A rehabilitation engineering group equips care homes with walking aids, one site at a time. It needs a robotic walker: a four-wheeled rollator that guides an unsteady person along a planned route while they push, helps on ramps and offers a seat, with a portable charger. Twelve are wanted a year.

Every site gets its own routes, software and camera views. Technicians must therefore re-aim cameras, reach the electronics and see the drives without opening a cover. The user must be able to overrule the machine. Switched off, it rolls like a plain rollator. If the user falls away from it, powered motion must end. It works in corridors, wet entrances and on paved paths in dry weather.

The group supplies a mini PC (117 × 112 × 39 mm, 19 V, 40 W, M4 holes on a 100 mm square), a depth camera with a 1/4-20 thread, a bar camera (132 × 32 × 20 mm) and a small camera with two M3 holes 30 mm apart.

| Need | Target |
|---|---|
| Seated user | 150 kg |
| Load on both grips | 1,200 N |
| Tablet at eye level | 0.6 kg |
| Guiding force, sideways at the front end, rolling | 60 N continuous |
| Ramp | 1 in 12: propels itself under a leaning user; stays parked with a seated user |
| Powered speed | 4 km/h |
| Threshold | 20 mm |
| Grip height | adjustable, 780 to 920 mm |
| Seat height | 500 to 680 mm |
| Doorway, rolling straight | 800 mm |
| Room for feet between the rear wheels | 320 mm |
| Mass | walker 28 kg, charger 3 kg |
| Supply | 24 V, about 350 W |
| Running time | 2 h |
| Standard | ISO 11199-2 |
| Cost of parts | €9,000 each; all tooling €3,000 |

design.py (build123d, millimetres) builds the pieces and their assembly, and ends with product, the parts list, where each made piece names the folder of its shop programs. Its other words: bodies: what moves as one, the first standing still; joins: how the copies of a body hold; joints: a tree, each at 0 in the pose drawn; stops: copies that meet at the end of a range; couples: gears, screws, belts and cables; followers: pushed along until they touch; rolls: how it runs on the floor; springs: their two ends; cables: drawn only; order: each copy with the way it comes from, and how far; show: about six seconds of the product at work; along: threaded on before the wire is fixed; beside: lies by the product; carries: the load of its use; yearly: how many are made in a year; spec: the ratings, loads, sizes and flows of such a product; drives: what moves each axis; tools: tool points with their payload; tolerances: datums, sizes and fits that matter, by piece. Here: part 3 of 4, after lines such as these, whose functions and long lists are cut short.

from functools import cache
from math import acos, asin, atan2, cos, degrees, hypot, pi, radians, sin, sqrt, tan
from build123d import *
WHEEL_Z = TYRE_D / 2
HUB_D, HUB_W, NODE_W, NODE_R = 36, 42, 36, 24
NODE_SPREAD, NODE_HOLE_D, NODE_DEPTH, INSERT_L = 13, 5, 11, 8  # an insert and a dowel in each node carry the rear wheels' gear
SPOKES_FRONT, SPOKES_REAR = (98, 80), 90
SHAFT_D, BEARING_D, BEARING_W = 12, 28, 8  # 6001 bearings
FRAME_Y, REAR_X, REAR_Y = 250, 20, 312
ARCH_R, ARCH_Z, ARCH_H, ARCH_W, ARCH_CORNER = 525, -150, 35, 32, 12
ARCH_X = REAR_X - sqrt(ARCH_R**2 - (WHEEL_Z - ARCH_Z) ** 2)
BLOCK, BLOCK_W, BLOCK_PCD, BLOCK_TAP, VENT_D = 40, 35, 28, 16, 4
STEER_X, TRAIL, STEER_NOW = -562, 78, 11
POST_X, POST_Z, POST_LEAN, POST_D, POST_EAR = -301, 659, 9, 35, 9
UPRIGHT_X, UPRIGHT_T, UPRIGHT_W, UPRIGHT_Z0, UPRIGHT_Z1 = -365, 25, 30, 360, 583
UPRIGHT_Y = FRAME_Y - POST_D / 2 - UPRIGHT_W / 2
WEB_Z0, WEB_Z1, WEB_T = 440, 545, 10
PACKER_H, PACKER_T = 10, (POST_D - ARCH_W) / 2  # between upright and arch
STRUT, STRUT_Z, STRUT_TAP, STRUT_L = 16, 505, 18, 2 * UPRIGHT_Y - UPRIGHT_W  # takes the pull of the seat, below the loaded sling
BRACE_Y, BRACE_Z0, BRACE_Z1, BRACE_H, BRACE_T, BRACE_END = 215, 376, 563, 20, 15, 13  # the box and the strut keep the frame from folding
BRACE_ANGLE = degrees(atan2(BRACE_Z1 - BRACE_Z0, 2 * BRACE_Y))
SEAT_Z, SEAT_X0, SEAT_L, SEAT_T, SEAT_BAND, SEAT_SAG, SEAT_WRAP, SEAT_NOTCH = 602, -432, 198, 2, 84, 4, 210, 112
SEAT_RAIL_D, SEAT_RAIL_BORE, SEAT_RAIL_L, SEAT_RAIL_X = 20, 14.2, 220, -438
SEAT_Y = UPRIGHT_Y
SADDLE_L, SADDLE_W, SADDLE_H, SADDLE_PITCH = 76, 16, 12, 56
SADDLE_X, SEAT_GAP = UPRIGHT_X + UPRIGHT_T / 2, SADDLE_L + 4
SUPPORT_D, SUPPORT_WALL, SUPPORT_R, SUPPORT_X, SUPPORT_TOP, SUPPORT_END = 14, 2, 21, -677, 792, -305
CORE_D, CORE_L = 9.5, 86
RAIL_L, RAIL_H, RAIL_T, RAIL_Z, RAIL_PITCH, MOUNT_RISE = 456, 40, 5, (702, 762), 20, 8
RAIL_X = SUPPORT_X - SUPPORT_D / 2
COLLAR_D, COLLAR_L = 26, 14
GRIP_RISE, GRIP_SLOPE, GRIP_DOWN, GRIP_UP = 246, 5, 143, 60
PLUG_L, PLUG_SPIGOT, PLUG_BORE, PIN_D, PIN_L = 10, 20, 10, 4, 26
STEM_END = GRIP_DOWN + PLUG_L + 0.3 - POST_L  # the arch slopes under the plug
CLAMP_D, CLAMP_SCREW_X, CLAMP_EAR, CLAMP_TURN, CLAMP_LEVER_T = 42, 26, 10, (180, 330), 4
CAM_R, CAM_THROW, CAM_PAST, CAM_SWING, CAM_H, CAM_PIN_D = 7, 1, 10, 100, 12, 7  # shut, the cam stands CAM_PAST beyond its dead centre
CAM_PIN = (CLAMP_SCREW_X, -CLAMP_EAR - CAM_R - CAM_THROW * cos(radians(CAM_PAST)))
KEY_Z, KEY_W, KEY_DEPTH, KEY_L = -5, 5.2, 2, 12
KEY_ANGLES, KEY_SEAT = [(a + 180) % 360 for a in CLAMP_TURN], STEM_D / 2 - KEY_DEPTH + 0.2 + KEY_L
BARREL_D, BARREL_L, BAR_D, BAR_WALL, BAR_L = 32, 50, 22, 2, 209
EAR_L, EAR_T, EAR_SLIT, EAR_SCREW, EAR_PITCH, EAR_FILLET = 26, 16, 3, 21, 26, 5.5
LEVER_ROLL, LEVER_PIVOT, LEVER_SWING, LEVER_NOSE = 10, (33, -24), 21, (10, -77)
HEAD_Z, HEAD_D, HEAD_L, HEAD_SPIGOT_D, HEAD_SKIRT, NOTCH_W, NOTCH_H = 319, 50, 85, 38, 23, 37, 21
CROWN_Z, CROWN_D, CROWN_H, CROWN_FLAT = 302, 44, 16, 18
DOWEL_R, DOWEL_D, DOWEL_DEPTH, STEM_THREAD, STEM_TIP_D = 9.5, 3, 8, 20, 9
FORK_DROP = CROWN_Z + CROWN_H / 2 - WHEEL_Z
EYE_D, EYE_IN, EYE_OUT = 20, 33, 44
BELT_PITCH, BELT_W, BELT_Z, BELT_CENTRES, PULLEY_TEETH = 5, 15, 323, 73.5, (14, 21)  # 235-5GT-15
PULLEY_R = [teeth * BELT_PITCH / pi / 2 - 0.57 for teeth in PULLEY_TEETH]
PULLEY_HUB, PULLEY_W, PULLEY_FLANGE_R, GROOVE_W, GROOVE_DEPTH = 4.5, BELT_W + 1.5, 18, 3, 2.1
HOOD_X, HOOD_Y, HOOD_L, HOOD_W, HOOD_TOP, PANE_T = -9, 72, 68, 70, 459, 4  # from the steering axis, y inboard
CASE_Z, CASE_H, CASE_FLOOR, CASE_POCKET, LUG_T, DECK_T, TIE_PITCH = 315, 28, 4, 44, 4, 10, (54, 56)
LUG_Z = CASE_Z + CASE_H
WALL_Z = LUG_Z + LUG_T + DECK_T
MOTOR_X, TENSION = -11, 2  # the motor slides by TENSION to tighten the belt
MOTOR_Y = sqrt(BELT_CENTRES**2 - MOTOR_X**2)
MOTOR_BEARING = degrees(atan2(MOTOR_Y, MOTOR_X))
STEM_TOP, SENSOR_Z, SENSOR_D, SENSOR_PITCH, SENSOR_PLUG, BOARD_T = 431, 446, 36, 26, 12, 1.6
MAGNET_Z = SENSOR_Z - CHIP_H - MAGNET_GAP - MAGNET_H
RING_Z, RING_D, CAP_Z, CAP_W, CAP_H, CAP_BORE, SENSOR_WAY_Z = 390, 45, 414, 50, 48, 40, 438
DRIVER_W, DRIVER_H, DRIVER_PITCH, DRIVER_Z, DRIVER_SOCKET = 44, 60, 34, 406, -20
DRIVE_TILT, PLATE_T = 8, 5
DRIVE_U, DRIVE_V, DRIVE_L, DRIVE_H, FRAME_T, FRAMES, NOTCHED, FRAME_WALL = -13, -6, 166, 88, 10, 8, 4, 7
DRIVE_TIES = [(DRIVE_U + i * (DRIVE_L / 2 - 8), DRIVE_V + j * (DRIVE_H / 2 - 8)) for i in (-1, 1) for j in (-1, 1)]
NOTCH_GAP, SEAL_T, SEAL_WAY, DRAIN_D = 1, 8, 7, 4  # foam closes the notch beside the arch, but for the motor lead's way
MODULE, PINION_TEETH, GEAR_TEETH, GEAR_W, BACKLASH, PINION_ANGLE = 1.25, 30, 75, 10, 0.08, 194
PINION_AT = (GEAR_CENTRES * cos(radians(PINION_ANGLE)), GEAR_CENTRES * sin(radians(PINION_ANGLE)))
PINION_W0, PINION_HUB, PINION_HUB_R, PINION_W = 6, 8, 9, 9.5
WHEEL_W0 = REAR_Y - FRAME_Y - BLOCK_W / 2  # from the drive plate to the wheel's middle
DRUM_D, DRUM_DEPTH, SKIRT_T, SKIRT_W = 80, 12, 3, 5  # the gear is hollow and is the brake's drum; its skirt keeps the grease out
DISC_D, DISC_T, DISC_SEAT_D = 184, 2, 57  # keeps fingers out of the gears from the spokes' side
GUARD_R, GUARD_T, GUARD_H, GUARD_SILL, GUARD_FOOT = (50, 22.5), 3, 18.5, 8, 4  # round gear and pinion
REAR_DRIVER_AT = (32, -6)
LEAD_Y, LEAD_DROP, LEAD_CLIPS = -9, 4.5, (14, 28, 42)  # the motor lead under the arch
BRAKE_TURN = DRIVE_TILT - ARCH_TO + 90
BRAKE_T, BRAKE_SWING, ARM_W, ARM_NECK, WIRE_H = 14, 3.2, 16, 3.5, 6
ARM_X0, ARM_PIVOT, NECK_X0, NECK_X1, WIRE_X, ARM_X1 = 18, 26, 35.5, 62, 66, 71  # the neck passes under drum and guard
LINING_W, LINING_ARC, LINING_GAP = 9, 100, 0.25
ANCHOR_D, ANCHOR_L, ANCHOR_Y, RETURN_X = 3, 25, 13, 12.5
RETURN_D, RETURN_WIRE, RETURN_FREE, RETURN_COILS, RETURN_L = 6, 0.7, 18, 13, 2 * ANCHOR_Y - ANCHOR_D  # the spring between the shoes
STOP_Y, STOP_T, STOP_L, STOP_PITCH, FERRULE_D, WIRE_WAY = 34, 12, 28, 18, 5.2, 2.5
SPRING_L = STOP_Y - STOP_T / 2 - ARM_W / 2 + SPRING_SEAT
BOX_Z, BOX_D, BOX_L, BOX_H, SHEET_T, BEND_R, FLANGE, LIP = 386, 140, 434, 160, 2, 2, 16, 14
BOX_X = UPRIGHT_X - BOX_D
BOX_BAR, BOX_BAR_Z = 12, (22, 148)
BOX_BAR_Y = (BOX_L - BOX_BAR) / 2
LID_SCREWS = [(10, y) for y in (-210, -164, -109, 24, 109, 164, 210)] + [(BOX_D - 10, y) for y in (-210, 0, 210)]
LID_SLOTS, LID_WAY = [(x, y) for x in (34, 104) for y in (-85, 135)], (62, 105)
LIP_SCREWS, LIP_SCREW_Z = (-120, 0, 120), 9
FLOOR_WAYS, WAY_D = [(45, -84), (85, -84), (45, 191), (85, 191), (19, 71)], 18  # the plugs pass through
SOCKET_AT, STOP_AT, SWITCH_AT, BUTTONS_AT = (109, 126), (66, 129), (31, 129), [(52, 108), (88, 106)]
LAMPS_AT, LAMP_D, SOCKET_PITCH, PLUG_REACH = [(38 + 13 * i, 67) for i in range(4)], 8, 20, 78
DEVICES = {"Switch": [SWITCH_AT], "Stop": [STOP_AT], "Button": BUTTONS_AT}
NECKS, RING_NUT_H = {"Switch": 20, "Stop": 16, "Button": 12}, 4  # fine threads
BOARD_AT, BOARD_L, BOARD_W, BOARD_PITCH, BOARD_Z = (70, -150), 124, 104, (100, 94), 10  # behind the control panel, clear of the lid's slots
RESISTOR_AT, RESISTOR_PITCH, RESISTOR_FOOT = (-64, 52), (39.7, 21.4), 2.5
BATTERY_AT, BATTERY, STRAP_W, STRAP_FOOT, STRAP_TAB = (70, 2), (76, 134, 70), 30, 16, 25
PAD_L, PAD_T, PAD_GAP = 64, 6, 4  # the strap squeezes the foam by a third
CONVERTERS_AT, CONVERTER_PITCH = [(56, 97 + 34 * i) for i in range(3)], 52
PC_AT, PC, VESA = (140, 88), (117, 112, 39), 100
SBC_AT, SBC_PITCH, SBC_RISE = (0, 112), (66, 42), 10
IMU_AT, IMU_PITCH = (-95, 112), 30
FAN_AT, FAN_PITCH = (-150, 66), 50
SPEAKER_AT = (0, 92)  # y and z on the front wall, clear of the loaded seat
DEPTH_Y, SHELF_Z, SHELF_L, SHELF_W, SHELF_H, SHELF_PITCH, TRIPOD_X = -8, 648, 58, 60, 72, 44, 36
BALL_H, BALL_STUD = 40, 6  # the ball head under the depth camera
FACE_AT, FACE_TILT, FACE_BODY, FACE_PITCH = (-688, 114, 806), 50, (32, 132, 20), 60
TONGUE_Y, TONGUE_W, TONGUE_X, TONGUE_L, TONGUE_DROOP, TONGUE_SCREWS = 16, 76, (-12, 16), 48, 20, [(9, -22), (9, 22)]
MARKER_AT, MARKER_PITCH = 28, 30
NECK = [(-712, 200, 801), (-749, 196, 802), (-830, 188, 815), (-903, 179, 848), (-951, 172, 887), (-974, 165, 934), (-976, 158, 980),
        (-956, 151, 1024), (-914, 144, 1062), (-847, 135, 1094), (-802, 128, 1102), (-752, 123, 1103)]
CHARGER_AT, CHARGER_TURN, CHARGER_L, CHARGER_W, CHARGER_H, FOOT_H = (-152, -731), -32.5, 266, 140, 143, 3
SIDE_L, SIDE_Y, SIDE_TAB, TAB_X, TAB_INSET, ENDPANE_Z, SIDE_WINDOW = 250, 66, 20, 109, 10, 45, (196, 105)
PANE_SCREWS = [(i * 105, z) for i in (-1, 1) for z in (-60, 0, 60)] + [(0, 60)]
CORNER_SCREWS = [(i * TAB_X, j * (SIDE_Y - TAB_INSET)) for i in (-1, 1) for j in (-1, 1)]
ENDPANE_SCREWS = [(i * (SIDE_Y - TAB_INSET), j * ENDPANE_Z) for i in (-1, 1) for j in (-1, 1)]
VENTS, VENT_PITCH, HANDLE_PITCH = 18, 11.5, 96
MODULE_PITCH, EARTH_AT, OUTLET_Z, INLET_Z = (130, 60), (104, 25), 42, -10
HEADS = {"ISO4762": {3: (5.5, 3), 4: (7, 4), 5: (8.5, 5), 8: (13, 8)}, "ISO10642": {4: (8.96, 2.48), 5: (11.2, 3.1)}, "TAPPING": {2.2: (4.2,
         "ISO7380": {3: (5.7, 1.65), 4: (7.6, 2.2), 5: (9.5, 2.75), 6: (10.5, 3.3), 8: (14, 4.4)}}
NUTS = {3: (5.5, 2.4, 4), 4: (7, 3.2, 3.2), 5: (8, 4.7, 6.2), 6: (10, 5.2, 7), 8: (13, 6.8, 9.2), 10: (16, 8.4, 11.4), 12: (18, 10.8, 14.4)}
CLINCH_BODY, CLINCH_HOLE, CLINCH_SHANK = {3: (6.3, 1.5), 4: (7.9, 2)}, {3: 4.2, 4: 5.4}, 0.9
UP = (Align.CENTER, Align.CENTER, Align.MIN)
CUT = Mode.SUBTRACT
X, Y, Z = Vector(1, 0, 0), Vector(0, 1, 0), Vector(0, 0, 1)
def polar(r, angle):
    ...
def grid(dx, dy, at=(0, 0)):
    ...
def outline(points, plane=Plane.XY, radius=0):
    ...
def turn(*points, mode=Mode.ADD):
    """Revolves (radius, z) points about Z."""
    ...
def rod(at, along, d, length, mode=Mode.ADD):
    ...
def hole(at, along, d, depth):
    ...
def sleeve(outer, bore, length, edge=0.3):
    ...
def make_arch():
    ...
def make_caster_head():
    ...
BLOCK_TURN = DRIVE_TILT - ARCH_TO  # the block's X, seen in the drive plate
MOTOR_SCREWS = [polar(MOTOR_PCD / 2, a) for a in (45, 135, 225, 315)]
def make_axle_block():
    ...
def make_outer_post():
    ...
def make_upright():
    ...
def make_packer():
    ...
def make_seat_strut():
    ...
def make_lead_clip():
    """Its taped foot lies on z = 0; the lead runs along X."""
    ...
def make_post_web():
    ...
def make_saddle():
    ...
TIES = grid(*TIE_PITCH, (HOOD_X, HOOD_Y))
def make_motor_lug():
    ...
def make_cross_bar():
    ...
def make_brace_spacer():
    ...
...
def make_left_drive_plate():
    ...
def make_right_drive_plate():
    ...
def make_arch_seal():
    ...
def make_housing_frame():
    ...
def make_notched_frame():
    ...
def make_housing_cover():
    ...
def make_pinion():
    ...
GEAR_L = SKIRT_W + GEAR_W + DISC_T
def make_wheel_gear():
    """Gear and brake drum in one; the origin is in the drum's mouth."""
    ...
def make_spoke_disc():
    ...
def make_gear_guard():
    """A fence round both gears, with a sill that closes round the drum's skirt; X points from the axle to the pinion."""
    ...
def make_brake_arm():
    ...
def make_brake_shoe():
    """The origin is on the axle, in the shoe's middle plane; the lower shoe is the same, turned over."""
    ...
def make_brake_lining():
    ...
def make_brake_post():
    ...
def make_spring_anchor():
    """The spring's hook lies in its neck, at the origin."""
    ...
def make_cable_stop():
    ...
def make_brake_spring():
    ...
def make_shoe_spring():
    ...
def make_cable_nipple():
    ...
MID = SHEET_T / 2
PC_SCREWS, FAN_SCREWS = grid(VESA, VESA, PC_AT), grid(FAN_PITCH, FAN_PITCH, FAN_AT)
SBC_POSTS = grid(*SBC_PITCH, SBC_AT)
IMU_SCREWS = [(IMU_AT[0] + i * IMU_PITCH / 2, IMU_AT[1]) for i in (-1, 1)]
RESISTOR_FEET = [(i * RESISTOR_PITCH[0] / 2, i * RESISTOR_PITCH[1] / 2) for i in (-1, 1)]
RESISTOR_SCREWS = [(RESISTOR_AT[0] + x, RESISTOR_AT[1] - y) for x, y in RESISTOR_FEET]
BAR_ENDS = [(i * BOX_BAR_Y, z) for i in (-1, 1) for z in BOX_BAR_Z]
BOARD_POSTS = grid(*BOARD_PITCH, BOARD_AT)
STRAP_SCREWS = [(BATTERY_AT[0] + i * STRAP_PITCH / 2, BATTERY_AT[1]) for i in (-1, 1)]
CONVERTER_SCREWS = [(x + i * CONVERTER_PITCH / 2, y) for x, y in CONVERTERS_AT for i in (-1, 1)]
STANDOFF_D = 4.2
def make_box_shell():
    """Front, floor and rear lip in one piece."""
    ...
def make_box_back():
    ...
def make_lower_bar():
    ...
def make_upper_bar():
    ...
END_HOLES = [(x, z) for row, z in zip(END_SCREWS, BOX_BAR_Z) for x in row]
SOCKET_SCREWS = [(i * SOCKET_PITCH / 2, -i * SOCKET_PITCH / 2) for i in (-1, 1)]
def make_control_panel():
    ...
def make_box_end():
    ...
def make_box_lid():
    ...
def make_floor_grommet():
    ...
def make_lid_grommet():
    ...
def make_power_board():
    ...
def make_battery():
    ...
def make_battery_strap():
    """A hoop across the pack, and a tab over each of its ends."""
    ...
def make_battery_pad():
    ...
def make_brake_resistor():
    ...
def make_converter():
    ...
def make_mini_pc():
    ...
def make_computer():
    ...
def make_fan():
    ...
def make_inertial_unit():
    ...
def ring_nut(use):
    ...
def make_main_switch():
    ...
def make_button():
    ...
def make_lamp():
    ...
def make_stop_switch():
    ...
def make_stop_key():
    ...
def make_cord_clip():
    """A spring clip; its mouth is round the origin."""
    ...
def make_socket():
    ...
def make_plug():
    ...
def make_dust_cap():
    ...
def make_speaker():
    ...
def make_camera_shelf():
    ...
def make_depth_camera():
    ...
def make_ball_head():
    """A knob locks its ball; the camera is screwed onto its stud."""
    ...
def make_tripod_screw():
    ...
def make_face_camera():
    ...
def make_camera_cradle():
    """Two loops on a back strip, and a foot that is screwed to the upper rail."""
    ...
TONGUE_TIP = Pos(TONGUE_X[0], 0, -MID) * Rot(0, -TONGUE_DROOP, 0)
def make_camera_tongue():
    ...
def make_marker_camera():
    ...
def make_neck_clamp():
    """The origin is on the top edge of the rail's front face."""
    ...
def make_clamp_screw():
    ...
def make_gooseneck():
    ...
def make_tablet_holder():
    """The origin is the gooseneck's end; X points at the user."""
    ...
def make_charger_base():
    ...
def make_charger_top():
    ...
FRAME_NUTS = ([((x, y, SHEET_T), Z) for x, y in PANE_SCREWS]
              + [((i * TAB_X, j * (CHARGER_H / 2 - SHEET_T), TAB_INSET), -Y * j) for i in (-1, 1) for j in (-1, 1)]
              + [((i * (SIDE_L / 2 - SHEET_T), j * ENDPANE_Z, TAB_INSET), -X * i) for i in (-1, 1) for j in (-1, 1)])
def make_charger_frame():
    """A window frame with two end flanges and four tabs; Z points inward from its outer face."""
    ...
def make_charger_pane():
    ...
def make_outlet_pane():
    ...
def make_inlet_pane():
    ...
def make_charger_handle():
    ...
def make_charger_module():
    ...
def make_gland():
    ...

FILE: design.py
# ---------------------------------------------------------------- standard parts, by their names
STANDARD = {
    "Saddle screw": "ISO4762 M5x25", "Collar screw": "ISO4762 M4x8", "Rail bolt": "ISO7380 M5x30", "Rail nut": "ISO10511 M5",
    "Short brace bolt": "ISO7380 M8x50", "Long brace bolt": "ISO7380 M8x65", "Centre bolt": "ISO7380 M8x40", "Brace nut": "ISO10511 M8",
    "Short bearer bolt": "ISO7380 M8x60", "Long bearer bolt": "ISO7380 M8x75",
    "Handle screw": "ISO4762 M4x16", "Post screw": "ISO4762 M5x30", "Key screw": f"ISO7380 M5x{KEY_L}", "Strut screw": "ISO7380 M6x45",
    "Stem nut": "ISO10511 M12", "Pulley dowel": "ISO2338 3x12", "Sensor screw": "TAPPING 2.2x6.5", "Cap screw": "ISO7380 M3x10",
    "Steering motor screw": "ISO7380 M4x10", "Pulley set screw": f"ISO4026 M4x{PULLEY_SCREW_L}", "Hood screw": "ISO4762 M3x25", "Hood lid screw": "ISO7380 M3x12", "Driver screw": "ISO7380 M3x10",
    "Fork screw": "ISO4762 M8x25", "Plate screw": "ISO10642 M5x16", "Drive motor screw": "ISO7380 M4x10", "Pinion set screw": "ISO4026 M4x6",
    "Axle nut": "ISO10511 M10", "Axle washer": "ISO7089 M10", "Wheel screw": "ISO7380 M8x16", "Wheel washer": "ISO7089 M8",
    "Gear screw": "ISO10642 M4x12", "Gear insert": f"INSERT M4x{INSERT_L}", "Gear dowel": "ISO2338 5x16", "Resistor screw": "ISO7380 M3x10", "Resistor nut": "ISO10511 M3",
    "Tie screw": "ISO4762 M4x90", "Guard screw": "ISO7380 M3x8", "Brake screw": "ISO10642 M5x12", "Stop screw": "ISO4762 M4x12",
    "Front screw": "ISO7380 M4x8", "Box bolt": "ISO4762 M4x35", "Lip screw": "ISO7380 M3x6", "Lid screw": "ISO7380 M3x8", "Panel screw": "ISO7380 M3x10",
    "Standoff": "STANDOFF M3x10", "Board screw": "ISO7380 M3x6", "Strap screw": "ISO7380 M4x6", "Unit screw": "ISO7380 M3x6", "PC screw": "ISO7380 M4x6",
    "Fan screw": "ISO7380 M4x12", "Socket screw": "ISO7380 M3x12", "Socket nut": "ISO10511 M3",
    "Lid nut": "CLINCH M3", "Lip nut": "CLINCH M3", "Frame nut": "CLINCH M3", "Strap nut": "CLINCH M4", "Tongue nut": "CLINCH M4",
    "Shelf screw": "ISO7380 M4x8", "Cradle screw": "ISO7380 M4x10", "Tongue screw": "ISO7380 M4x6", "Marker screw": "ISO7380 M3x8",
    "Corner screw": "ISO7380 M3x6", "Pane screw": "ISO7380 M3x8", "End screw": "ISO7380 M3x8", "Module screw": "ISO7380 M4x6", "Pull screw": "ISO7380 M4x10",
    "Earth screw": "ISO7380 M4x12", "Earth nut": "ISO4032 M4", "Foot": "FOOT 10x3", "Gland nut": "ISO4035 M12x1.5"}


@cache
def standard(name):
    kind, size = STANDARD[name].split()
    d, length = (float(v) for v in (size.lstrip("M") + "x0").split("x")[:2])
    with BuildPart() as piece:
        if kind in HEADS:
            across, high = HEADS[kind][d]
            head = {"ISO4762": [(d / 2, 0), (across / 2, 0), (across / 2, 0.9 * high), (0.45 * across, high), (0, high)],
                    "ISO10642": [(d / 2, -high), (across / 2, 0), (0, 0)]}.get(kind, [(d / 2, 0), (across / 2, 0), (across / 2, 0.15 * high), (0.43 * across, 0.5 * high), (0.2 * across, high), (0, high)])
            turn((0, -length), (0.39 * d, -length), (d / 2, 0.11 * d - length), *head)
            top = high * (kind != "ISO10642")
            extrude(outline([polar(0.35 * d, a) for a in range(0, 360, 60)], Plane.XY.offset(top)), 0.55 * high, dir=-Z, mode=CUT)
        elif kind in ("ISO10511", "ISO4032", "ISO4035"):
            flats, hexagon, whole = (18, 6, 6) if kind == "ISO4035" else NUTS[d]
            extrude(outline([polar(flats / sqrt(3), a) for a in range(0, 360, 60)]), hexagon, dir=Z)
            Cylinder(0.47 * flats, whole, align=UP)
            hole((0, 0, 0), Z, d, whole)
        elif kind == "CLINCH":
            (across, high), shank = CLINCH_BODY[d], CLINCH_HOLE[d] / 2
            turn((d / 2, -CLINCH_SHANK), (shank, -CLINCH_SHANK), (shank, 0), (across / 2, 0), (across / 2, high), (d / 2, high))
        elif kind == "ISO7089":
            add(sleeve(2 * d, 1.05 * d, d / 5, 0.05))
        elif kind == "INSERT":
            rod((0, 0, 0), -Z, NODE_HOLE_D, length)
            hole((0, 0, 0), -Z, d, length)
        elif kind == "STANDOFF":
            add(sleeve(STANDOFF_D, d, length, 0.05))
        else:
            rod((0, 0, 0), -Z if kind in ("ISO4026", "FOOT") else Z, d, length)
    return piece.part


# ---------------------------------------------------------------- places; left copies come first
def spot(at, z=Z, x=None):
    return Location(Plane(at, x_dir=x, z_dir=z))


def pair(*places, flip="y", t=0):
    """The places on the left, then their mirror images. flip names the piece's own axis that it is symmetric across; t is a flat piece's thickness."""
    image = lambda v: Vector(v.X, -v.Y, v.Z)
    planes = [Plane(place) for place in places]
    return [*places, *(spot(image(p.origin + p.z_dir * t), image(p.z_dir) * (-1 if flip == "z" else 1), image(p.x_dir) * (-1 if flip == "x" else 1)) for p in planes)]


def spots(frame, points, z=0, way=1):
    return [frame * spot((x, y, z), Z * way) for x, y in points]


def within(frames, *places):
    return [frame * place for frame in frames for place in places]


def copies(piece, places):
    return [place * piece for place in places]


FLIP = Rot(180, 0, 0)
POST = Pos(POST_X, -FRAME_Y, POST_Z) * Rot(0, POST_LEAN, 0)
POSTS = pair(POST)
GRIP = POST * Pos(0, 0, GRIP_RISE) * Rot(0, GRIP_SLOPE - POST_LEAN, 0)
LEVERS = pair(GRIP * Rot(-LEVER_ROLL, 0, 0))
STEER = Pos(STEER_X, -FRAME_Y, 0)
FORKS = [Pos(STEER_X, side * FRAME_Y, 0) * Rot(0, 0, STEER_NOW) for side in (-1, 1)]
FRONT_WHEELS = [fork * spot((TRAIL, 0, WHEEL_Z), Y * side, X) * Rot(0, 0, -side * a) for fork, side, a in zip(FORKS, (-1, 1), SPOKES_FRONT)]
DRIVE = spot((REAR_X, -FRAME_Y - BLOCK_W / 2, WHEEL_Z), -Y, X) * Rot(0, 0, -DRIVE_TILT)
REAR_WHEELS = pair(DRIVE * Pos(0, 0, WHEEL_W0) * Rot(0, 0, SPOKES_REAR + DRIVE_TILT))
WHEELS = FRONT_WHEELS + REAR_WHEELS
STEER_MOTOR = STEER * Pos(MOTOR_X, MOTOR_Y, LUG_Z + LUG_T) * FLIP
STEER_SHAFT = STEER_MOTOR * Rot(0, 0, -MOTOR_BEARING)
DRIVE_MOTOR = DRIVE * Pos(*PINION_AT, 0) * Rot(0, 0, PINION_ANGLE)
DRIVE_SHAFT = DRIVE_MOTOR * Rot(0, 0, 180 / PINION_TEETH)
HOOD_BACK = STEER * spot((HOOD_X + HOOD_L / 2 - PANE_T, HOOD_Y, WALL_Z), X, Y)
STEER_DRIVER = HOOD_BACK * Pos(0, DRIVER_Z - WALL_Z, 0) * Rot(0, 180, 0)
COVER_W = -FRAMES * FRAME_T - PANE_T
DRIVE_DRIVER = DRIVE * Pos(*REAR_DRIVER_AT, COVER_W + PANE_T) * Rot(0, 0, 90)
BRAKE = DRIVE * Pos(0, 0, PLATE_T) * Rot(0, 0, BRAKE_TURN)
SHOES, LININGS = (pair(BRAKE * Pos(0, 0, z), BRAKE * Pos(0, 0, z) * FLIP, flip="z") for z in (BRAKE_T / 2, BRAKE_T - LINING_W / 2))
SHOE_SPRINGS = pair(BRAKE * spot((RETURN_X, -RETURN_L / 2, BRAKE_T / 2), Y))
SPRINGS = pair(BRAKE * spot((WIRE_X, ARM_W / 2 + SPRING_L, WIRE_H), -Y))
DRIVERS = pair(STEER_DRIVER, flip="x") + pair(DRIVE_DRIVER, flip="x")
CLAMPS = [post * Rot(0, 0, a) for post, a in zip(POSTS, CLAMP_TURN)]
BRACE_X = UPRIGHT_X + UPRIGHT_T
BRACE_MID = (BRACE_Z0 + BRACE_Z1) / 2
SEAT = spot((SEAT_X0, 0, SEAT_Z), X, Y)
BOX = Pos(BOX_X, 0, BOX_Z)
BACK = BOX * spot((BOX_D, 0, 0), X, Y)  # y and z of the back wall, seen from behind
PANEL = BOX * spot((0, -BOX_L / 2, 0), -Y, X)
LID = BOX * Pos(0, 0, BOX_H)
BOARD = BOX * Pos(*BOARD_AT, BOARD_Z)
SHELF = Pos(RAIL_X - RAIL_T, DEPTH_Y, SHELF_Z)
FACE = Pos(FACE_AT) * Rot(0, -FACE_TILT, 0)
TONGUE = BOX * Pos(0, TONGUE_Y, 0)
MARKER = TONGUE * TONGUE_TIP * Pos(-MARKER_AT, 0, MID)
NECK_CLAMP = Pos(RAIL_X - RAIL_T, NECK[0][1], RAIL_Z[1] + RAIL_H / 2)
CLIP = spot((SEAT_RAIL_X + SEAT_RAIL_L - 7, -SEAT_Y, SEAT_Z), X, (0, *polar(1, 150)))
CHARGER = Pos(*CHARGER_AT, FOOT_H) * Rot(0, 0, CHARGER_TURN)
CHARGER_MID = SHEET_T + CHARGER_H / 2
CHARGER_TOP = CHARGER * Pos(0, 0, SHEET_T + CHARGER_H)
SIDES = [CHARGER * spot((0, j * SIDE_Y, CHARGER_MID), -Y * j, X * j) for j in (-1, 1)]
OUTLET, INLET = (CHARGER * spot((i * SIDE_L / 2, 0, CHARGER_MID), X * i, Y * i) for i in (-1, 1))
SOCKETS = [PANEL * Pos(*SOCKET_AT, PANE_T), OUTLET * Pos(0, OUTLET_Z, PANE_T)]

ARCH = Pos(ARCH_X, -FRAME_Y, ARCH_Z)
PACKER = ARCH * Rot(0, degrees(asin((SADDLE_X - ARCH_X) / ARCH_R)), 0) * spot((0, ARCH_W / 2 + PACKER_T, ARCH_R), -Y, X)
GEARS = within(REAR_WHEELS, Pos(0, 0, -NODE_W / 2 - GEAR_L))
RESISTOR = BACK * Pos(*RESISTOR_AT, -SHEET_T) * FLIP
STRAP = BOX * Pos(*BATTERY_AT, SHEET_T)
CHARGER_NUTS = within(SIDES, *[spot(mouth, way) for mouth, way in FRAME_NUTS])
DUST_CAPS = [SOCKETS[0] * Pos(10, -52, 8), SOCKETS[1] * Pos(0, -68, 6)]


if __name__ == "__main__":
    assembly = Compound(children=[
        *copies(make_arch(), pair(ARCH)),  # Arch
        *copies(make_caster_head(), pair(STEER * Pos(0, 0, HEAD_Z) * Rot(0, 0, MOTOR_BEARING))),  # Caster head
        *copies(make_axle_block(), pair(DRIVE * Rot(0, 0, BLOCK_TURN))),  # Axle block
        *copies(make_outer_post(), POSTS),  # Outer post
        *copies(make_upright(), pair(Pos(SADDLE_X, -UPRIGHT_Y, 0), flip="x")),  # Upright
        *copies(make_post_web(), pair(spot((BRACE_X, POST_D / 2 + WEB_T - FRAME_Y, WEB_Z0), -Y, X), flip="z", t=WEB_T)),  # Post web
        *copies(make_packer(), pair(PACKER)),  # Packer
        *copies(make_saddle(), pair(Pos(SADDLE_X, -SEAT_Y, UPRIGHT_Z1))),  # Saddle
        *copies(make_motor_lug(), pair(STEER * Pos(0, 0, LUG_Z), flip="z", t=LUG_T)),  # Motor lug
        *copies(make_reflector(), pair(STEER * Pos(0, 0, HEAD_Z + 38) * Rot(0, 0, 180))),  # Reflector
        *copies(make_cross_bar(), [spot((BRACE_X + BRACE_T * (i + 0.5), 0, BRACE_MID), X, (0, *polar(1, a))) for i, a in enumerate((BRACE_ANGLE, -BRACE_ANGLE))]),  # Cross bar
        Pos(SADDLE_X, 0, STRUT_Z) * make_seat_strut(),  # Seat strut
        *copies(standard("Strut screw"), pair(spot((SADDLE_X, -STRUT_L / 2 - UPRIGHT_W, STRUT_Z), -Y))),  # Strut screw
        *copies(make_lead_clip(), pair(*[ARCH * Rot(0, a, 0) * Pos(0, 0, ARCH_R - ARCH_H / 2) for a in LEAD_CLIPS], flip="x")),  # Lead clip
        *copies(make_brace_spacer(), [spot((BRACE_X, -BRACE_Y, BRACE_Z1), X), spot((BRACE_X, BRACE_Y, BRACE_Z0), X)]),  # Brace spacer
        *copies(make_bearer(), pair(Pos(UPRIGHT_X, -BRACE_Y, BRACE_Z0))),  # Bearer
        spot((UPRIGHT_X, BRACE_Y, BRACE_Z1), -X) * standard("Short brace bolt"),  # Short brace bolt
        spot((UPRIGHT_X, -BRACE_Y, BRACE_Z1), -X) * standard("Long brace bolt"),  # Long brace bolt
        spot((BRACE_X, 0, BRACE_MID), -X) * standard("Centre bolt"),  # Centre bolt
        *copies(standard("Brace nut"), [spot((BRACE_X + n * BRACE_T, y, z), X) for n, y, z in ((1, BRACE_Y, BRACE_Z1), (2, -BRACE_Y, BRACE_Z1), (2, 0, BRACE_MID))]),  # Brace nut
        spot((BRACE_X + BRACE_T, -BRACE_Y, BRACE_Z0), X) * standard("Short bearer bolt"),  # Short bearer bolt
        spot((BRACE_X + 2 * BRACE_T, BRACE_Y, BRACE_Z0), X) * standard("Long bearer bolt"),  # Long bearer bolt

        SEAT * make_seat(),  # Seat
        Pos(SEAT_X0 + SEAT_L / 2, 0, SEAT_Z + SEAT_LOW + SEAT_T) * make_seat_band(),  # Seat band
        *copies(make_eyelet(), pair(SEAT * EYELET_ON_SEAT)),  # Eyelet
        *copies(make_seat_rail(), pair(Pos(SEAT_RAIL_X, -SEAT_Y, SEAT_Z))),  # Seat rail
        *copies(make_rail_support(), pair(Pos(SUPPORT_X, -SEAT_Y, SEAT_Z))),  # Rail support
        *copies(make_support_core(), pair(Pos(SUPPORT_END, -SEAT_Y, SEAT_Z - (SUPPORT_D - CORE_D) / 2 + SUPPORT_WALL))),  # Support core
        *copies(make_rail_plug(), pair(spot((SEAT_RAIL_X + SEAT_RAIL_L, -SEAT_Y, SEAT_Z), X))),  # Rail plug
        *copies(make_support_plug(), pair(Pos(SUPPORT_X, -SEAT_Y, SUPPORT_TOP))),  # Support plug
        *copies(make_rail_collar(), pair(spot((SEAT_RAIL_X, -SEAT_Y, SEAT_Z), -X, Z))),  # Rail collar
        *copies(standard("Collar screw"), pair(Pos(SEAT_RAIL_X - COLLAR_L / 2, -SEAT_Y, SEAT_Z + SUPPORT_D / 2 + 8))),  # Collar screw
        *copies(standard("Saddle screw"), pair(*[Pos(SADDLE_X + i * SADDLE_PITCH / 2, -SEAT_Y, UPRIGHT_Z1) * FLIP for i in (-1, 1)])),  # Saddle screw
        spot((RAIL_X, 0, RAIL_Z[0]), -X, -Y) * make_lower_rail(),  # Lower rail
        spot((RAIL_X, 0, RAIL_Z[1]), -X, -Y) * make_upper_rail(),  # Upper rail
        *copies(standard("Rail bolt"), pair(*[spot((RAIL_X + SUPPORT_D, -SEAT_Y, z), X) for z in RAIL_BOLTS_Z])),  # Rail bolt
        *copies(standard("Rail nut"), pair(*[spot((RAIL_X - RAIL_T, -SEAT_Y, z), -X) for z in RAIL_BOLTS_Z])),  # Rail nut

        POSTS[0] * make_left_inner_post(),  # Left inner post
        POSTS[1] * make_right_inner_post(),  # Right inner post
        *copies(make_guide_plug(), within(POSTS, Pos(0, 0, STEM_END))),  # Guide plug
        *copies(make_spring_pin(), within(POSTS, spot((-PIN_L / 2, 0, STEM_END + PLUG_SPIGOT / 2), X))),  # Plug pin
        *copies(make_post_liner(), CLAMPS),  # Post liner
        *copies(make_post_clamp(), CLAMPS),  # Post clamp
        *copies(make_clamp_lever(), CLAMPS),  # Clamp lever
        *copies(make_clamp_pin(), within(CLAMPS, Pos(CAM_PIN))),  # Clamp pin
        *copies(standard("Post screw"), within(CLAMPS, spot((CLAMP_SCREW_X, CLAMP_EAR, 0), Y))),  # Post screw
        *copies(standard("Key screw"), within(CLAMPS, spot((-KEY_SEAT, 0, KEY_Z), -X))),  # Key screw
        *copies(make_handle_head(), pair(GRIP * spot((0, 0, 0), X, Y), flip="z")),  # Handle head
        *copies(standard("Handle screw"), pair(*[GRIP * Pos(i * EAR_PITCH / 2, EAR_SCREW, EAR_T / 2) for i in (-1, 1)])),  # Handle screw
        *copies(make_grip_bar(), pair(GRIP)),  # Grip bar
        *copies(make_bar_plug(), pair(GRIP * spot((-BARREL_L / 2, 0, 0), -X))),  # Bar plug
        *copies(make_grip(), pair(GRIP, flip="z")),  # Grip
        *copies(make_grip_end(), pair(GRIP * spot((BAR_L - BARREL_L / 2, 0, 0), X))),  # Grip end
        *copies(make_lever_perch(), LEVERS),  # Lever perch
        *copies(make_lever_blade(), LEVERS),  # Lever blade
        *copies(make_lever_yoke(), LEVERS),  # Lever yoke
        *copies(make_parking_catch(), LEVERS),  # Parking catch

        *copies(make_rim(), WHEELS),  # Rim
        *copies(make_tyre(), WHEELS),  # Tyre
        *copies(make_outer_ring(), HUB_BEARINGS := within(WHEELS, Pos(0, 0, -HUB_W / 2), Pos(0, 0, HUB_W / 2 - BEARING_W))),  # Wheel bearing outer
        *copies(make_inner_ring(), HUB_BEARINGS),  # Wheel bearing inner
        *copies(make_hub_spacer(), within(WHEELS, Pos(0, 0, BEARING_W - HUB_W / 2))),  # Hub spacer
        *copies(make_front_axle(), FRONT_WHEELS),  # Front axle
        *copies(make_fork_spacer(), within(FRONT_WHEELS, Pos(0, 0, -EYE_IN), Pos(0, 0, HUB_W / 2))),  # Fork spacer
        *copies(standard("Fork screw"), within(FRONT_WHEELS, Pos(0, 0, EYE_OUT))),  # Fork screw
        *copies(make_axle_lever(), [fork * spot((TRAIL, i * EYE_OUT, WHEEL_Z), Y * i, (-TRAIL, 0, FORK_DROP)) for fork, i in zip(FORKS, (1, -1))]),  # Axle lever

        *copies(make_fork_crown(), within(FORKS, Pos(0, 0, CROWN_Z))),  # Fork crown
        *copies(make_fork_arm(), within(FORKS, *[spot((0, 0, CROWN_Z + CROWN_H / 2), (Y * i).cross(Vector(TRAIL, 0, -FORK_DROP)), Y * i) for i in (-1, 1)])),  # Fork arm
        *copies(make_caster_stem(), within(FORKS, Pos(0, 0, CROWN_Z))),  # Caster stem
        *copies(make_stem_pulley(), within(FORKS, Pos(0, 0, CROWN_Z + CROWN_H))),  # Stem pulley
        *copies(standard("Pulley dowel"), within(FORKS, Pos(DOWEL_R, 0, CROWN_Z + CROWN_H - 6))),  # Pulley dowel
        *copies(make_outer_ring(), STEM_BEARINGS := within(FORKS, Pos(0, 0, HEAD_Z + HEAD_SKIRT), Pos(0, 0, HEAD_Z + HEAD_L - BEARING_W))),  # Stem bearing outer
        *copies(make_inner_ring(), STEM_BEARINGS),  # Stem bearing inner
        *copies(make_stem_spacer(), within(FORKS, Pos(0, 0, HEAD_Z + HEAD_SKIRT + BEARING_W))),  # Stem spacer
        *copies(make_stem_washer(), within(FORKS, Pos(0, 0, HEAD_Z + HEAD_L))),  # Stem washer
        *copies(standard("Stem nut"), within(FORKS, Pos(0, 0, HEAD_Z + HEAD_L + 4))),  # Stem nut
        *copies(make_magnet_holder(), within(FORKS, Pos(0, 0, STEM_TOP))),  # Magnet holder
        *copies(make_magnet(), within(FORKS, Pos(0, 0, MAGNET_Z))),  # Magnet
        *copies(make_sensor_ring(), pair(STEER * Pos(0, 0, RING_Z))),  # Sensor ring
        *copies(make_sensor_cap(), pair(STEER * Pos(0, 0, CAP_Z), flip="x")),  # Sensor cap
        *copies(make_sensor_board(), pair(STEER * Pos(0, 0, SENSOR_Z + BOARD_T) * FLIP, flip="x")),  # Sensor board
        *copies(standard("Sensor screw"), pair(*spots(STEER, [(i * SENSOR_PITCH / 2, 0) for i in (-1, 1)], SENSOR_Z, -1))),  # Sensor screw
        *copies(standard("Cap screw"), pair(*[STEER * spot((i * CAP_W / 2, 0, CAP_Z + CAP_SCREW_Z), X * i) for i in (-1, 1)])),  # Cap screw

        *copies(make_gearhead(), pair(STEER_MOTOR)),  # Steering gearhead
        *copies(make_motor(), pair(STEER_MOTOR)),  # Steering motor
        *copies(make_steering_encoder(), pair(STEER_MOTOR)),  # Steering encoder
        *copies(make_output_shaft(), pair(STEER_SHAFT)),  # Steering shaft
        *copies(standard("Steering motor screw"), pair(*spots(STEER_MOTOR, MOTOR_SCREWS, LUG_T))),  # Steering motor screw
        *copies(make_motor_pulley(), pair(STEER_SHAFT * Pos(0, 0, MOTOR_PULLEY_Z))),  # Motor pulley
        *copies(standard("Pulley set screw"), pair(STEER_SHAFT * spot((3 + PULLEY_SCREW_L, 0, MOTOR_PULLEY_Z + PULLEY_SCREW_Z), X))),  # Pulley set screw
        *copies(make_belt(), pair(STEER * Pos(0, 0, BELT_Z) * Rot(0, 0, MOTOR_BEARING))),  # Belt
        *copies(make_belt_case(), pair(STEER * Pos(HOOD_X, HOOD_Y, CASE_Z), flip="x")),  # Belt case
        STEER * make_left_belt_guard(),  # Left belt guard
        Pos(STEER_X, FRAME_Y, 0) * make_right_belt_guard(),  # Right belt guard
        *copies(make_hood_deck(), pair(STEER * Pos(0, 0, LUG_Z + LUG_T), flip="z", t=DECK_T)),  # Hood deck
        *copies(make_hood_side(), pair(*[STEER * spot((0, HOOD_Y + y, WALL_Z), -Y, X) for y in (PANE_T - HOOD_W / 2, HOOD_W / 2)], flip="z", t=PANE_T)),  # Hood side
        *copies(make_hood_front(), pair(STEER * spot((HOOD_X - HOOD_L / 2, HOOD_Y, WALL_Z), X, Y), flip="x")),  # Hood front
        *copies(make_hood_back(), pair(HOOD_BACK, flip="x")),  # Hood back
        *copies(make_hood_lid(), pair(STEER * Pos(0, 0, HOOD_TOP - PANE_T), flip="z", t=PANE_T)),  # Hood lid
        *copies(make_lid_block(), pair(*spots(STEER, LID_BLOCKS, HOOD_TOP - PANE_T, -1))),  # Lid block
        *copies(standard("Hood lid screw"), pair(*spots(STEER, LID_BLOCKS, HOOD_TOP))),  # Hood lid screw
        *copies(standard("Hood screw"), pair(*spots(STEER, TIES, WALL_Z))),  # Hood screw
        *copies(make_driver(), DRIVERS),  # Motor driver
        *copies(standard("Driver screw"), within(DRIVERS, *[Pos(i * DRIVER_PITCH / 2, 0, -PANE_T) * FLIP for i in (-1, 1)])),  # Driver screw

        DRIVE * make_left_drive_plate(),  # Left drive plate
        pair(DRIVE, flip="z", t=PLATE_T)[1] * make_right_drive_plate(),  # Right drive plate
        *copies(standard("Plate screw"), pair(*spots(DRIVE, PLATE_BLOCK_SCREWS, PLATE_T))),  # Plate screw
        *copies(make_rear_axle(), pair(DRIVE)),  # Rear axle
        *copies(standard("Axle washer"), pair(DRIVE * Pos(0, 0, -BLOCK_W) * FLIP)),  # Axle washer
        *copies(standard("Axle nut"), pair(DRIVE * Pos(0, 0, -BLOCK_W - 2) * FLIP)),  # Axle nut
        *copies(make_gearhead(), pair(DRIVE_MOTOR)),  # Drive gearhead
        *copies(make_motor(), pair(DRIVE_MOTOR)),  # Drive motor
        *copies(make_drive_encoder(), pair(DRIVE_MOTOR)),  # Drive encoder
        *copies(make_output_shaft(), pair(DRIVE_SHAFT)),  # Drive shaft
        *copies(standard("Drive motor screw"), pair(*spots(DRIVE, PLATE_MOTOR_SCREWS, PLATE_T))),  # Drive motor screw
        *copies(make_pinion(), pair(DRIVE_SHAFT * Pos(0, 0, PINION_W0))),  # Pinion
        *copies(standard("Pinion set screw"), pair(DRIVE_SHAFT * spot((PINION_HUB_R, 0, PINION_W0 + PINION_HUB / 2), X))),  # Pinion set screw
        *copies(make_gear_guard(), pair(DRIVE * Pos(0, 0, PLATE_T) * Rot(0, 0, PINION_ANGLE))),  # Gear guard
        *copies(standard("Guard screw"), pair(*spots(DRIVE, GUARD_SCREWS, PLATE_T + GUARD_FOOT))),  # Guard screw
        *copies(make_wheel_gear(), GEARS),  # Wheel gear
        *copies(make_spoke_disc(), within(GEARS, Pos(0, 0, GEAR_L - DISC_T))),  # Spoke disc
        *copies(standard("Gear insert"), [p for gear in GEARS for p in spots(gear, NODE_SCREWS, GEAR_L, -1)]),  # Gear insert
        *copies(standard("Gear dowel"), [p for gear in GEARS for p in spots(gear, NODE_DOWELS, DRUM_DEPTH)]),  # Gear dowel
        *copies(standard("Gear screw"), [p for gear in GEARS for p in spots(gear, NODE_SCREWS, DRUM_DEPTH, -1)]),  # Gear screw
        *copies(standard("Wheel washer"), within(REAR_WHEELS, Pos(0, 0, HUB_W / 2))),  # Wheel washer
        *copies(standard("Wheel screw"), within(REAR_WHEELS, Pos(0, 0, HUB_W / 2 + 1.6))),  # Wheel screw
        *copies(make_hub_cap(), within(REAR_WHEELS, Pos(0, 0, NODE_W / 2))),  # Hub cap
        *copies(make_notched_frame(), pair(*[DRIVE * Pos(0, 0, -FRAME_T * (i + 1)) for i in range(NOTCHED)], flip="z", t=FRAME_T)),  # Notched frame
        *copies(make_housing_frame(), pair(*[DRIVE * Pos(0, 0, -FRAME_T * (i + 1)) for i in range(NOTCHED, FRAMES)], flip="z", t=FRAME_T)),  # Housing frame
        *copies(make_arch_seal(), pair(DRIVE * Pos(0, 0, -NOTCHED * FRAME_T), flip="z", t=SEAL_T)),  # Arch seal
        *copies(make_housing_cover(), pair(DRIVE * Pos(0, 0, COVER_W), flip="z", t=PANE_T)),  # Housing cover
        *copies(standard("Tie screw"), pair(*spots(DRIVE, DRIVE_TIES, COVER_W, -1))),  # Tie screw
        *copies(make_brake_arm(), pair(BRAKE)),  # Brake arm
        *copies(make_brake_shoe(), SHOES),  # Brake shoe
        *copies(make_brake_lining(), LININGS),  # Brake lining
        *copies(make_spring_anchor(), within(SHOES, spot((RETURN_X, ANCHOR_Y, 0), X))),  # Spring anchor
        *copies(make_shoe_spring(), SHOE_SPRINGS),  # Shoe spring
        *copies(make_brake_post(), pair(*spots(DRIVE, BRAKE_POSTS, PLATE_T))),  # Brake post
        *copies(standard("Brake screw"), pair(*spots(DRIVE, BRAKE_POSTS, 0, -1))),  # Brake screw
        *copies(make_cable_stop(), pair(BRAKE * Pos(WIRE_X, STOP_Y, 0) * Rot(0, 0, -90))),  # Cable stop
        *copies(standard("Stop screw"), pair(*spots(DRIVE, STOP_SCREWS, 0, -1))),  # Stop screw
        *copies(make_brake_spring(), SPRINGS),  # Brake spring
        *copies(make_cable_nipple(), within(SPRINGS, Pos(0, 0, SPRING_L + ARM_W))),  # Cable nipple

        BOX * make_box_shell(),  # Box shell
        BOX * make_box_back(),  # Box back
        *copies(make_lower_bar(), pair(BOX * Pos(0, -BOX_BAR_Y, BOX_BAR_Z[0]))),  # Lower bar
        *copies(make_upper_bar(), pair(BOX * Pos(0, -BOX_BAR_Y, BOX_BAR_Z[1]))),  # Upper bar
        *copies(standard("Front screw"), spots(BACK, BAR_ENDS, -BOX_D, -1)),  # Front screw
        *copies(standard("Box bolt"), spots(BACK, BAR_ENDS, UPRIGHT_T)),  # Box bolt
        *copies(standard("Lip screw"), spots(BACK, [(y, LIP_SCREW_Z) for y in LIP_SCREWS])),  # Lip screw
        *copies(standard("Lip nut"), spots(BACK, [(y, LIP_SCREW_Z) for y in LIP_SCREWS], -2 * SHEET_T, -1)),  # Lip nut
        PANEL * make_control_panel(),  # Control panel
        pair(PANEL, flip="z", t=PANE_T)[1] * make_box_end(),  # Box end
        *copies(standard("Panel screw"), pair(*spots(PANEL, END_HOLES, PANE_T))),  # Panel screw
        LID * make_box_lid(),  # Box lid
        *copies(standard("Lid screw"), spots(LID, LID_SCREWS, PANE_T)),  # Lid screw
        *copies(standard("Lid nut"), spots(LID, LID_SCREWS, -SHEET_T, -1)),  # Lid nut
        *copies(make_floor_grommet(), spots(BOX, FLOOR_WAYS)),  # Floor grommet
        LID * Pos(LID_WAY) * make_lid_grommet(),  # Lid grommet
        *copies(standard("Standoff"), spots(BOX, BOARD_POSTS) + spots(BACK, SBC_POSTS, 0, -1)),  # Standoff
        BOARD * make_power_board(),  # Power board
        BACK * Pos(*SBC_AT, -SBC_RISE) * FLIP * make_computer(),  # Computer
        *copies(standard("Board screw"), spots(BOX, BOARD_POSTS, BOARD_Z + BOARD_T) + spots(BACK, SBC_POSTS, -SBC_RISE - BOARD_T, -1)),  # Board screw
        RESISTOR * make_brake_resistor(),  # Brake resistor
        *copies(standard("Resistor screw"), spots(BACK, RESISTOR_SCREWS)),  # Resistor screw
        *copies(standard("Resistor nut"), spots(RESISTOR, RESISTOR_FEET, RESISTOR_FOOT)),  # Resistor nut
        STRAP * make_battery(),  # Battery
        STRAP * make_battery_strap(),  # Battery strap
        STRAP * Pos(0, 0, BATTERY[2] + PAD_GAP - PAD_T) * make_battery_pad(),  # Battery pad
        *copies(standard("Strap screw"), spots(BOX, STRAP_SCREWS, 0, -1)),  # Strap screw
        *copies(standard("Strap nut"), spots(BOX, STRAP_SCREWS, 2 * SHEET_T)),  # Strap nut
        BOX * Pos(*CONVERTERS_AT[0], SHEET_T) * make_converter(),  # Computer converter
        BOX * Pos(*CONVERTERS_AT[1], SHEET_T) * make_converter(),  # Fan converter
        BOX * Pos(*CONVERTERS_AT[2], SHEET_T) * make_converter(),  # PC converter
        BACK * Pos(*IMU_AT, -SHEET_T) * FLIP * make_inertial_unit(),  # Inertial unit
        *copies(standard("Unit screw"), spots(BOX, CONVERTER_SCREWS, 0, -1) + spots(BACK, IMU_SCREWS)),  # Unit screw
        BACK * Pos(*PC_AT, -SHEET_T) * FLIP * make_mini_pc(),  # Mini PC
        BACK * Pos(*FAN_AT, -SHEET_T) * FLIP * make_fan(),  # Fan
        *copies(standard("PC screw"), spots(BACK, PC_SCREWS)),  # PC screw
        *copies(standard("Fan screw"), spots(BACK, FAN_SCREWS)),  # Fan screw
        PANEL * Pos(*SWITCH_AT, PANE_T) * make_main_switch(),  # Main switch
        PANEL * Pos(*STOP_AT, PANE_T) * make_stop_switch(),  # Stop switch
        PANEL * Pos(*STOP_AT, PANE_T + 6) * make_stop_key(),  # Stop key
        CLIP * make_cord_clip(),  # Cord clip
        *copies(make_button(), spots(PANEL, BUTTONS_AT, PANE_T)),  # Button
        *copies(make_lamp(), spots(PANEL, LAMPS_AT, PANE_T)),  # Lamp
        *copies(ring_nut("Switch"), spots(PANEL, DEVICES["Switch"], 0, -1)),  # Switch nut
        *copies(ring_nut("Stop"), spots(PANEL, DEVICES["Stop"], 0, -1)),  # Stop nut
        *copies(ring_nut("Button"), spots(PANEL, DEVICES["Button"], 0, -1)),  # Button nut
        *copies(make_socket(), SOCKETS),  # Socket
        *copies(standard("Socket screw"), [p for socket in SOCKETS for p in spots(socket, SOCKET_SCREWS, 3)]),  # Socket screw
        *copies(standard("Socket nut"), [p for socket in SOCKETS for p in spots(socket, SOCKET_SCREWS, -PANE_T, -1)]),  # Socket nut
        *copies(make_plug(), SOCKETS),  # Plug
        *copies(make_dust_cap(), DUST_CAPS),  # Dust cap
        BOX * spot((0, *SPEAKER_AT), -X, Z) * make_speaker(),  # Speaker

        SHELF * make_camera_shelf(),  # Camera shelf

        *copies(standard("Shelf screw"), [SHELF * spot((-SHEET_T, i * SHELF_PITCH / 2, RAIL_Z[0] + MOUNT_RISE - SHELF_Z), -X) for i in (-1, 1)]),  # Shelf screw
        SHELF * Pos(-TRIPOD_X, 0, 0) * make_ball_head(),  # Ball head
        SHELF * Pos(-TRIPOD_X, 0, BALL_H) * make_depth_camera(),  # Depth camera
        SHELF * Pos(-TRIPOD_X, 0, -SHEET_T) * FLIP * make_tripod_screw(),  # Tripod screw
        Pos(FACE_AT) * make_camera_cradle(),  # Camera cradle
        FACE * make_face_camera(),  # Face camera
        *copies(standard("Cradle screw"), [spot((RAIL_X + 5, FACE_AT[1] + i * FACE_PITCH / 2, RAIL_Z[1] + MOUNT_RISE), X) for i in (-1, 1)]),  # Cradle screw
        TONGUE * make_camera_tongue(),  # Camera tongue
        *copies(standard("Tongue screw"), spots(TONGUE, TONGUE_SCREWS, -SHEET_T, -1)),  # Tongue screw
        *copies(standard("Tongue nut"), spots(TONGUE, TONGUE_SCREWS, SHEET_T)),  # Tongue nut
        MARKER * make_marker_camera(),  # Marker camera
        *copies(standard("Marker screw"), spots(MARKER, [(0, i * MARKER_PITCH / 2) for i in (-1, 1)], -SHEET_T, -1)),  # Marker screw
        NECK_CLAMP * make_neck_clamp(),  # Neck clamp
        NECK_CLAMP * spot((RAIL_T, 0, -14), X) * make_clamp_screw(),  # Clamp screw
        Pos(NECK[0]) * make_gooseneck(),  # Gooseneck
        Pos(NECK[-1]) * make_tablet_holder(),  # Tablet holder

        CHARGER * make_charger_base(),  # Charger base
        CHARGER_TOP * make_charger_top(),  # Charger top
        *copies(make_charger_frame(), SIDES),  # Charger frame
        *copies(standard("Frame nut"), CHARGER_NUTS),  # Frame nut
        *copies(make_charger_pane(), within(SIDES, Pos(0, 0, -3))),  # Charger pane
        OUTLET * make_outlet_pane(),  # Outlet pane
        INLET * make_inlet_pane(),  # Inlet pane
        *copies(standard("Corner screw"), spots(CHARGER, CORNER_SCREWS, 0, -1) + spots(CHARGER_TOP, CORNER_SCREWS, SHEET_T)),  # Corner screw
        *copies(standard("Pane screw"), [p for side in SIDES for p in spots(side, PANE_SCREWS, -3, -1)]),  # Pane screw
        *copies(standard("End screw"), [p for end in (OUTLET, INLET) for p in spots(end, ENDPANE_SCREWS, PANE_T)]),  # End screw
        CHARGER_TOP * Pos(0, 0, SHEET_T) * make_charger_handle(),  # Charger handle
        *copies(standard("Pull screw"), spots(CHARGER_TOP, [(i * HANDLE_PITCH / 2, 0) for i in (-1, 1)], 0, -1)),  # Pull screw
        CHARGER * Pos(0, 0, SHEET_T) * make_charger_module(),  # Charger module
        *copies(standard("Module screw"), spots(CHARGER, grid(*MODULE_PITCH), 0, -1)),  # Module screw
        CHARGER * Pos(EARTH_AT) * FLIP * standard("Earth screw"),  # Earth screw
        *copies(standard("Earth nut"), [CHARGER * Pos(*EARTH_AT, SHEET_T + i * NUTS[4][2]) for i in (0, 1)]),  # Earth nut
        INLET * Pos(0, INLET_Z, PANE_T) * make_gland(),  # Gland
        INLET * Pos(0, INLET_Z, 0) * FLIP * standard("Gland nut"),  # Gland nut
        *copies(standard("Foot"), spots(CHARGER, grid(CHARGER_L - 20, CHARGER_W - 50))),  # Foot
    ])


# ---------------------------------------------------------------- pieces
ALU, SHEET, STEEL, ACRYLIC, ACETAL = "aluminium 6061-T6", "aluminium 5052-H32", "steel C45", "acrylic", "acetal (POM)"
SILVER, BLACK, FROSTED = "#b4b7bf paint", "black paint", "#e2e3e8 plastic"
MADE = [
    (ALU, SILVER, ["Arch", "Caster head", "Axle block", "Outer post", "Upright", "Post web", "Packer", "Saddle", "Motor lug", "Cross bar", "Seat strut", "Fork crown"]),
    ("aluminium A356", SILVER, ["Fork arm"]),
    (ALU, "black anodised", ["Left inner post", "Right inner post", "Handle head"]),
    (ALU, BLACK, ["Bearer"]),
    (ALU, "aluminium", ["Brace spacer", "Seat rail", "Rail collar", "Lower rail", "Upper rail", "Grip bar", "Hub spacer", "Fork spacer", "Stem spacer", "Stem pulley", "Sensor ring",
                        "Left drive plate", "Right drive plate", "Brake shoe", "Cable stop", "Lower bar", "Upper bar"]),
    ("stainless steel 304", "stainless steel", ["Rail support", "Support core"]),
    ("alloy steel 42CrMo4", "blackened steel", ["Caster stem", "Rear axle"]),
    (STEEL, "blackened steel", ["Front axle", "Stem washer", "Pinion", "Wheel gear", "Brake arm"]),
    ("spring steel", "steel", ["Brake spring", "Shoe spring"]),
    ("brass C360", "brass", ["Brake post", "Magnet holder"]),
    (SHEET, "aluminium", ["Box shell", "Box back", "Battery strap", "Charger base", "Charger top", "Charger frame"]),
    (SHEET, BLACK, ["Camera shelf", "Camera tongue"]),
    (ACRYLIC, "clear", ["Belt case", "Hood deck", "Hood side", "Hood front", "Hood back", "Hood lid", "Lid block", "Notched frame", "Housing frame", "Housing cover"]),
    (ACRYLIC, FROSTED, ["Control panel", "Box end", "Box lid", "Charger pane", "Outlet pane", "Inlet pane"]),
    (ACETAL, "black plastic", ["Guide plug", "Post liner"]),
    ("PC", "clear", ["Spoke disc"]),
    ("resin", "clear", ["Left belt guard", "Right belt guard"]),
    ("PA12", "black plastic", ["Hub cap", "Gear guard"]),
    ("PA12", "#8d929b plastic", ["Rim"]),
    ("PA12", "white plastic", ["Sensor cap", "Camera cradle"]),
    ("fabric", "black fabric", ["Seat", "Seat band"]),
    ("FR4", "green plastic", ["Power board", "Sensor board"])]


def thread(d, start, end, male=False, fine=None):
    return [{"male": male, "d": d, "pitch": fine or {3: 0.5, 4: 0.7, 5: 0.8, 6.35: 1.27, 8: 1.25, 20: 1.5}[d], "from": list(start), "to": list(end)}]


def tapped(points, d, z0, z1, male=False, fine=None):
    return [t for x, y in points for t in thread(d, (x, y, z0), (x, y, z1), male, fine)]


def bought(name, finish, material, grams, threads=None):
    return {"bought": name, "finish": finish, "material": material, "grams": grams, **({"threads": threads} if threads else {})}


def gearmotor(use, name, encoder_grams):
    return {f"{use} gearhead": bought(name, "stainless steel", "steel", 230, tapped(MOTOR_SCREWS, 4, 0, -8)), f"{use} motor": bought(name, "copper", "steel", 150),
            f"{use} encoder": bought(name, "#c8d0d0 plastic", "ABS", encoder_grams), f"{use} shaft": bought(name, "steel", "steel", 20)}


def neck_thread(use):
    return tapped([(0, 0)], NECKS[use], -1, -12, True, fine=1)


def across(pitch):
    return [(-pitch / 2, 0), (pitch / 2, 0)]


LEVER, QUICK, ERGO, HOLDER = "brake lever with parking catch, for a 22 mm bar", "quick-release double post clamp 35/28 with an M5 boss", "ergonomic lock-on grip 22 x 130", "gooseneck tablet holder with screw clamp"
TYRE, CORD_STOP = "pneumatic tyre 54-203 with inner tube and valve", "pull-cord stop switch 24 V 5 A, normally closed, with key"
pieces = {name: {"folder": name.lower().replace(" ", "_"), "material": material, "finish": finish} for material, finish, names in MADE for name in names}
pieces |= {name: {"bought": size} for name, size in STANDARD.items()}
for name in ("Collar screw", "Rail bolt", "Handle screw", "Front screw", "Lid screw", "Panel screw", "Corner screw", "Pane screw", "End screw", "Cap screw", "Hood screw", "Hood lid screw", "Tie screw"):
    pieces[name]["finish"] = "zinc steel"
pieces |= {f"{use} bearing {ring}": {"bought": "BEARING 6001"} for use in ("Wheel", "Stem") for ring in ("inner", "outer")}
pieces |= gearmotor("Steering", "brushless servo gear motor 42 mm 24 V 60 W, planetary 16:1, with housed encoder", 60)
pieces |= gearmotor("Drive", "brushless servo gear motor 42 mm 24 V 60 W, planetary 16:1, with 500 line encoder", 25)
pieces |= {
    "Tyre": bought(TYRE, "black rubber", "rubber", 520),
    "Reflector": bought("self-adhesive reflector 26 x 24", "white plastic", "acrylic", 1), "Eyelet": bought("oval eyelet 18 x 8", "chrome", "brass", 2),
    "Post clamp": bought(QUICK, BLACK, "aluminium", 35, thread(5, (-KEY_SEAT, 0, KEY_Z), (-POST_D / 2, 0, KEY_Z))), "Clamp lever": bought(QUICK, "#c8283c paint", "aluminium", 12),
    "Clamp pin": bought(QUICK, "stainless steel", "stainless steel", 3, thread(5, (0, CAM_PIN_D / 2, 0), (0, -CAM_PIN_D / 2, 0))),
    "Post screw": bought(QUICK, "stainless steel", "stainless steel", 6, tapped([(0, 0)], 5, -8, -30, True)),
    "Axle lever": bought("clamping lever with an M8 x 25 stud", BLACK, "steel", 35, tapped([(0, 0)], 8, 0, -25, True)),
    "Magnet": bought("neodymium disc magnet 6 x 2.5, magnetised across its diameter", "chrome", "steel", 0.5),
    "Plug pin": bought("spring pin ISO 8752, 4 x 26", "blackened steel", "spring steel", 2), "Lead clip": bought("self-adhesive cable clip 6", "black plastic", "PA6", 1),
    "Bar plug": bought("bar end plug 22", "#9a9c9e plastic", "PA6", 6), "Rail plug": bought("tube plug 20 x 3", "black plastic", "LDPE", 2),
    "Support plug": bought("tube plug 14 x 2", "#9a9c9e plastic", "LDPE", 1),
    "Grip": bought(ERGO, "#4a4b4f rubber", "rubber", 75), "Grip end": bought(ERGO, "aluminium", "aluminium", 15),
    "Lever perch": bought(LEVER, "aluminium", "aluminium", 55), "Lever blade": bought(LEVER, "#6a6c70 paint", "aluminium", 40),
    "Lever yoke": bought(LEVER, "black plastic", "PA6", 25), "Parking catch": bought(LEVER, "#c8283c plastic", "PA6", 4),
    "Motor pulley": bought("timing pulley 5GT, 14 teeth, 15 wide, bore 8, one flange", "aluminium", "aluminium", 12, thread(4, (PULLEY_R[0] - GROOVE_DEPTH, 0, PULLEY_SCREW_Z), (4, 0, PULLEY_SCREW_Z))),
    "Belt": bought("timing belt 235-5GT-15", "black rubber", "rubber", 15),
    "Motor driver": bought("brushless servo driver board 24 V 10 A with CAN", "green plastic", "FR4", 35, tapped(across(DRIVER_PITCH), 3, 0, 6)),
    "Brake lining": bought("bonded brake lining 67 x 9, for an 80 mm drum", "dark grey plastic", "bakelite", 3), "Cable nipple": bought("solderless nipple for 1.5 mm brake wire", "brass", "brass", 2),
    "Spring anchor": bought("grooved pin with neck DIN 1469, 3 x 25", "steel", "steel", 1.4), "Arch seal": bought("self-adhesive foam tape 7 x 8, cut to length", "grey foam", "foam", 0.5),
    "Brake resistor": bought("wirewound resistor 1 ohm in an aluminium case, size 50", "#c8a040 paint", "aluminium", 30),
    "Floor grommet": bought("split rubber grommet 18 x 6, for 2 mm sheet", "black rubber", "rubber", 2), "Lid grommet": bought("split rubber grommet 18 x 8, for 4 mm sheet", "black rubber", "rubber", 2),
    "Battery pad": bought("self-adhesive foam pad 64 x 30 x 6", "black foam", "foam", 1),
    "Computer": bought("single-board computer 5 V 5 W with CAN", "black plastic", "FR4", 55),
    "Mini PC": bought("mini PC 19 V 40 W, 8 GB, 117 x 112 x 39", "dark grey paint", "aluminium", 600, tapped(grid(VESA, VESA), 4, 0, 7)),
    "Battery": bought("lithium-ion battery pack 7S4P 24 V 250 Wh 30 A with protection board and thermistor", "blue plastic", "PVC", 1500),
    **{f"{use} converter": bought(f"DC converter 24 V to {output}", "aluminium", "aluminium", 70, tapped(across(CONVERTER_PITCH), 3, 0, 7))
       for use, output in (("Computer", "5 V 3 A"), ("Fan", "12 V 1 A"), ("PC", "19 V 3 A"))},
    "Fan": bought("fan 60 x 15, 12 V 1.5 W", "black plastic", "PBT", 35, tapped(grid(FAN_PITCH, FAN_PITCH), 4, 0, 15)),
    "Inertial unit": bought("inertial sensor unit 5 V with CAN", "orange paint", "aluminium", 25, tapped(across(IMU_PITCH), 3, 0, 7)),
    "Main switch": bought("round rocker switch, 2 poles, 24 V 10 A", "black plastic", "PA6", 8, neck_thread("Switch")), "Button": bought("push button 12 mm 24 V 1 A", "black plastic", "PA6", 4, neck_thread("Button")),
    "Lamp": bought("LED panel lamp 8 mm, blue, 10 mA", "#30a0ff plastic", "PC", 2),
    **{f"{use} nut": bought(f"knurled ring nut M{d}x1", "black plastic", "PA6", 1, tapped([(0, 0)], d, 0, RING_NUT_H, fine=1)) for use, d in NECKS.items()},
    "Stop switch": bought(CORD_STOP, "black plastic", "PA6", 15, neck_thread("Stop")), "Stop key": bought(CORD_STOP, "#f03038 plastic", "ABS", 5),
    "Cord clip": bought("spring clip for a safety cord", "#f05058 plastic", "acetal", 6),
    "Socket": bought("round flange socket, 3 poles, 30 V 10 A, keyed", "black plastic", "PA6", 14, tapped([(0, 0)], 20, 4, 14, True)),
    "Plug": bought("round cable plug, 3 poles, 30 V 10 A, keyed", "black plastic", "PA6", 30, tapped([(0, 0)], 20, 5, 14)),
    "Dust cap": bought("socket dust cap on a tether", "black plastic", "PA6", 6),
    "Speaker": bought("wireless speaker with its own cell, 83 x 68 x 31", "#3c3e40 plastic", "ABS", 130),
    "Depth camera": bought("depth camera, USB 5 V 2.4 W", "black plastic", "ABS", 300, tapped([(0, 0)], 6.35, 0, 9)),
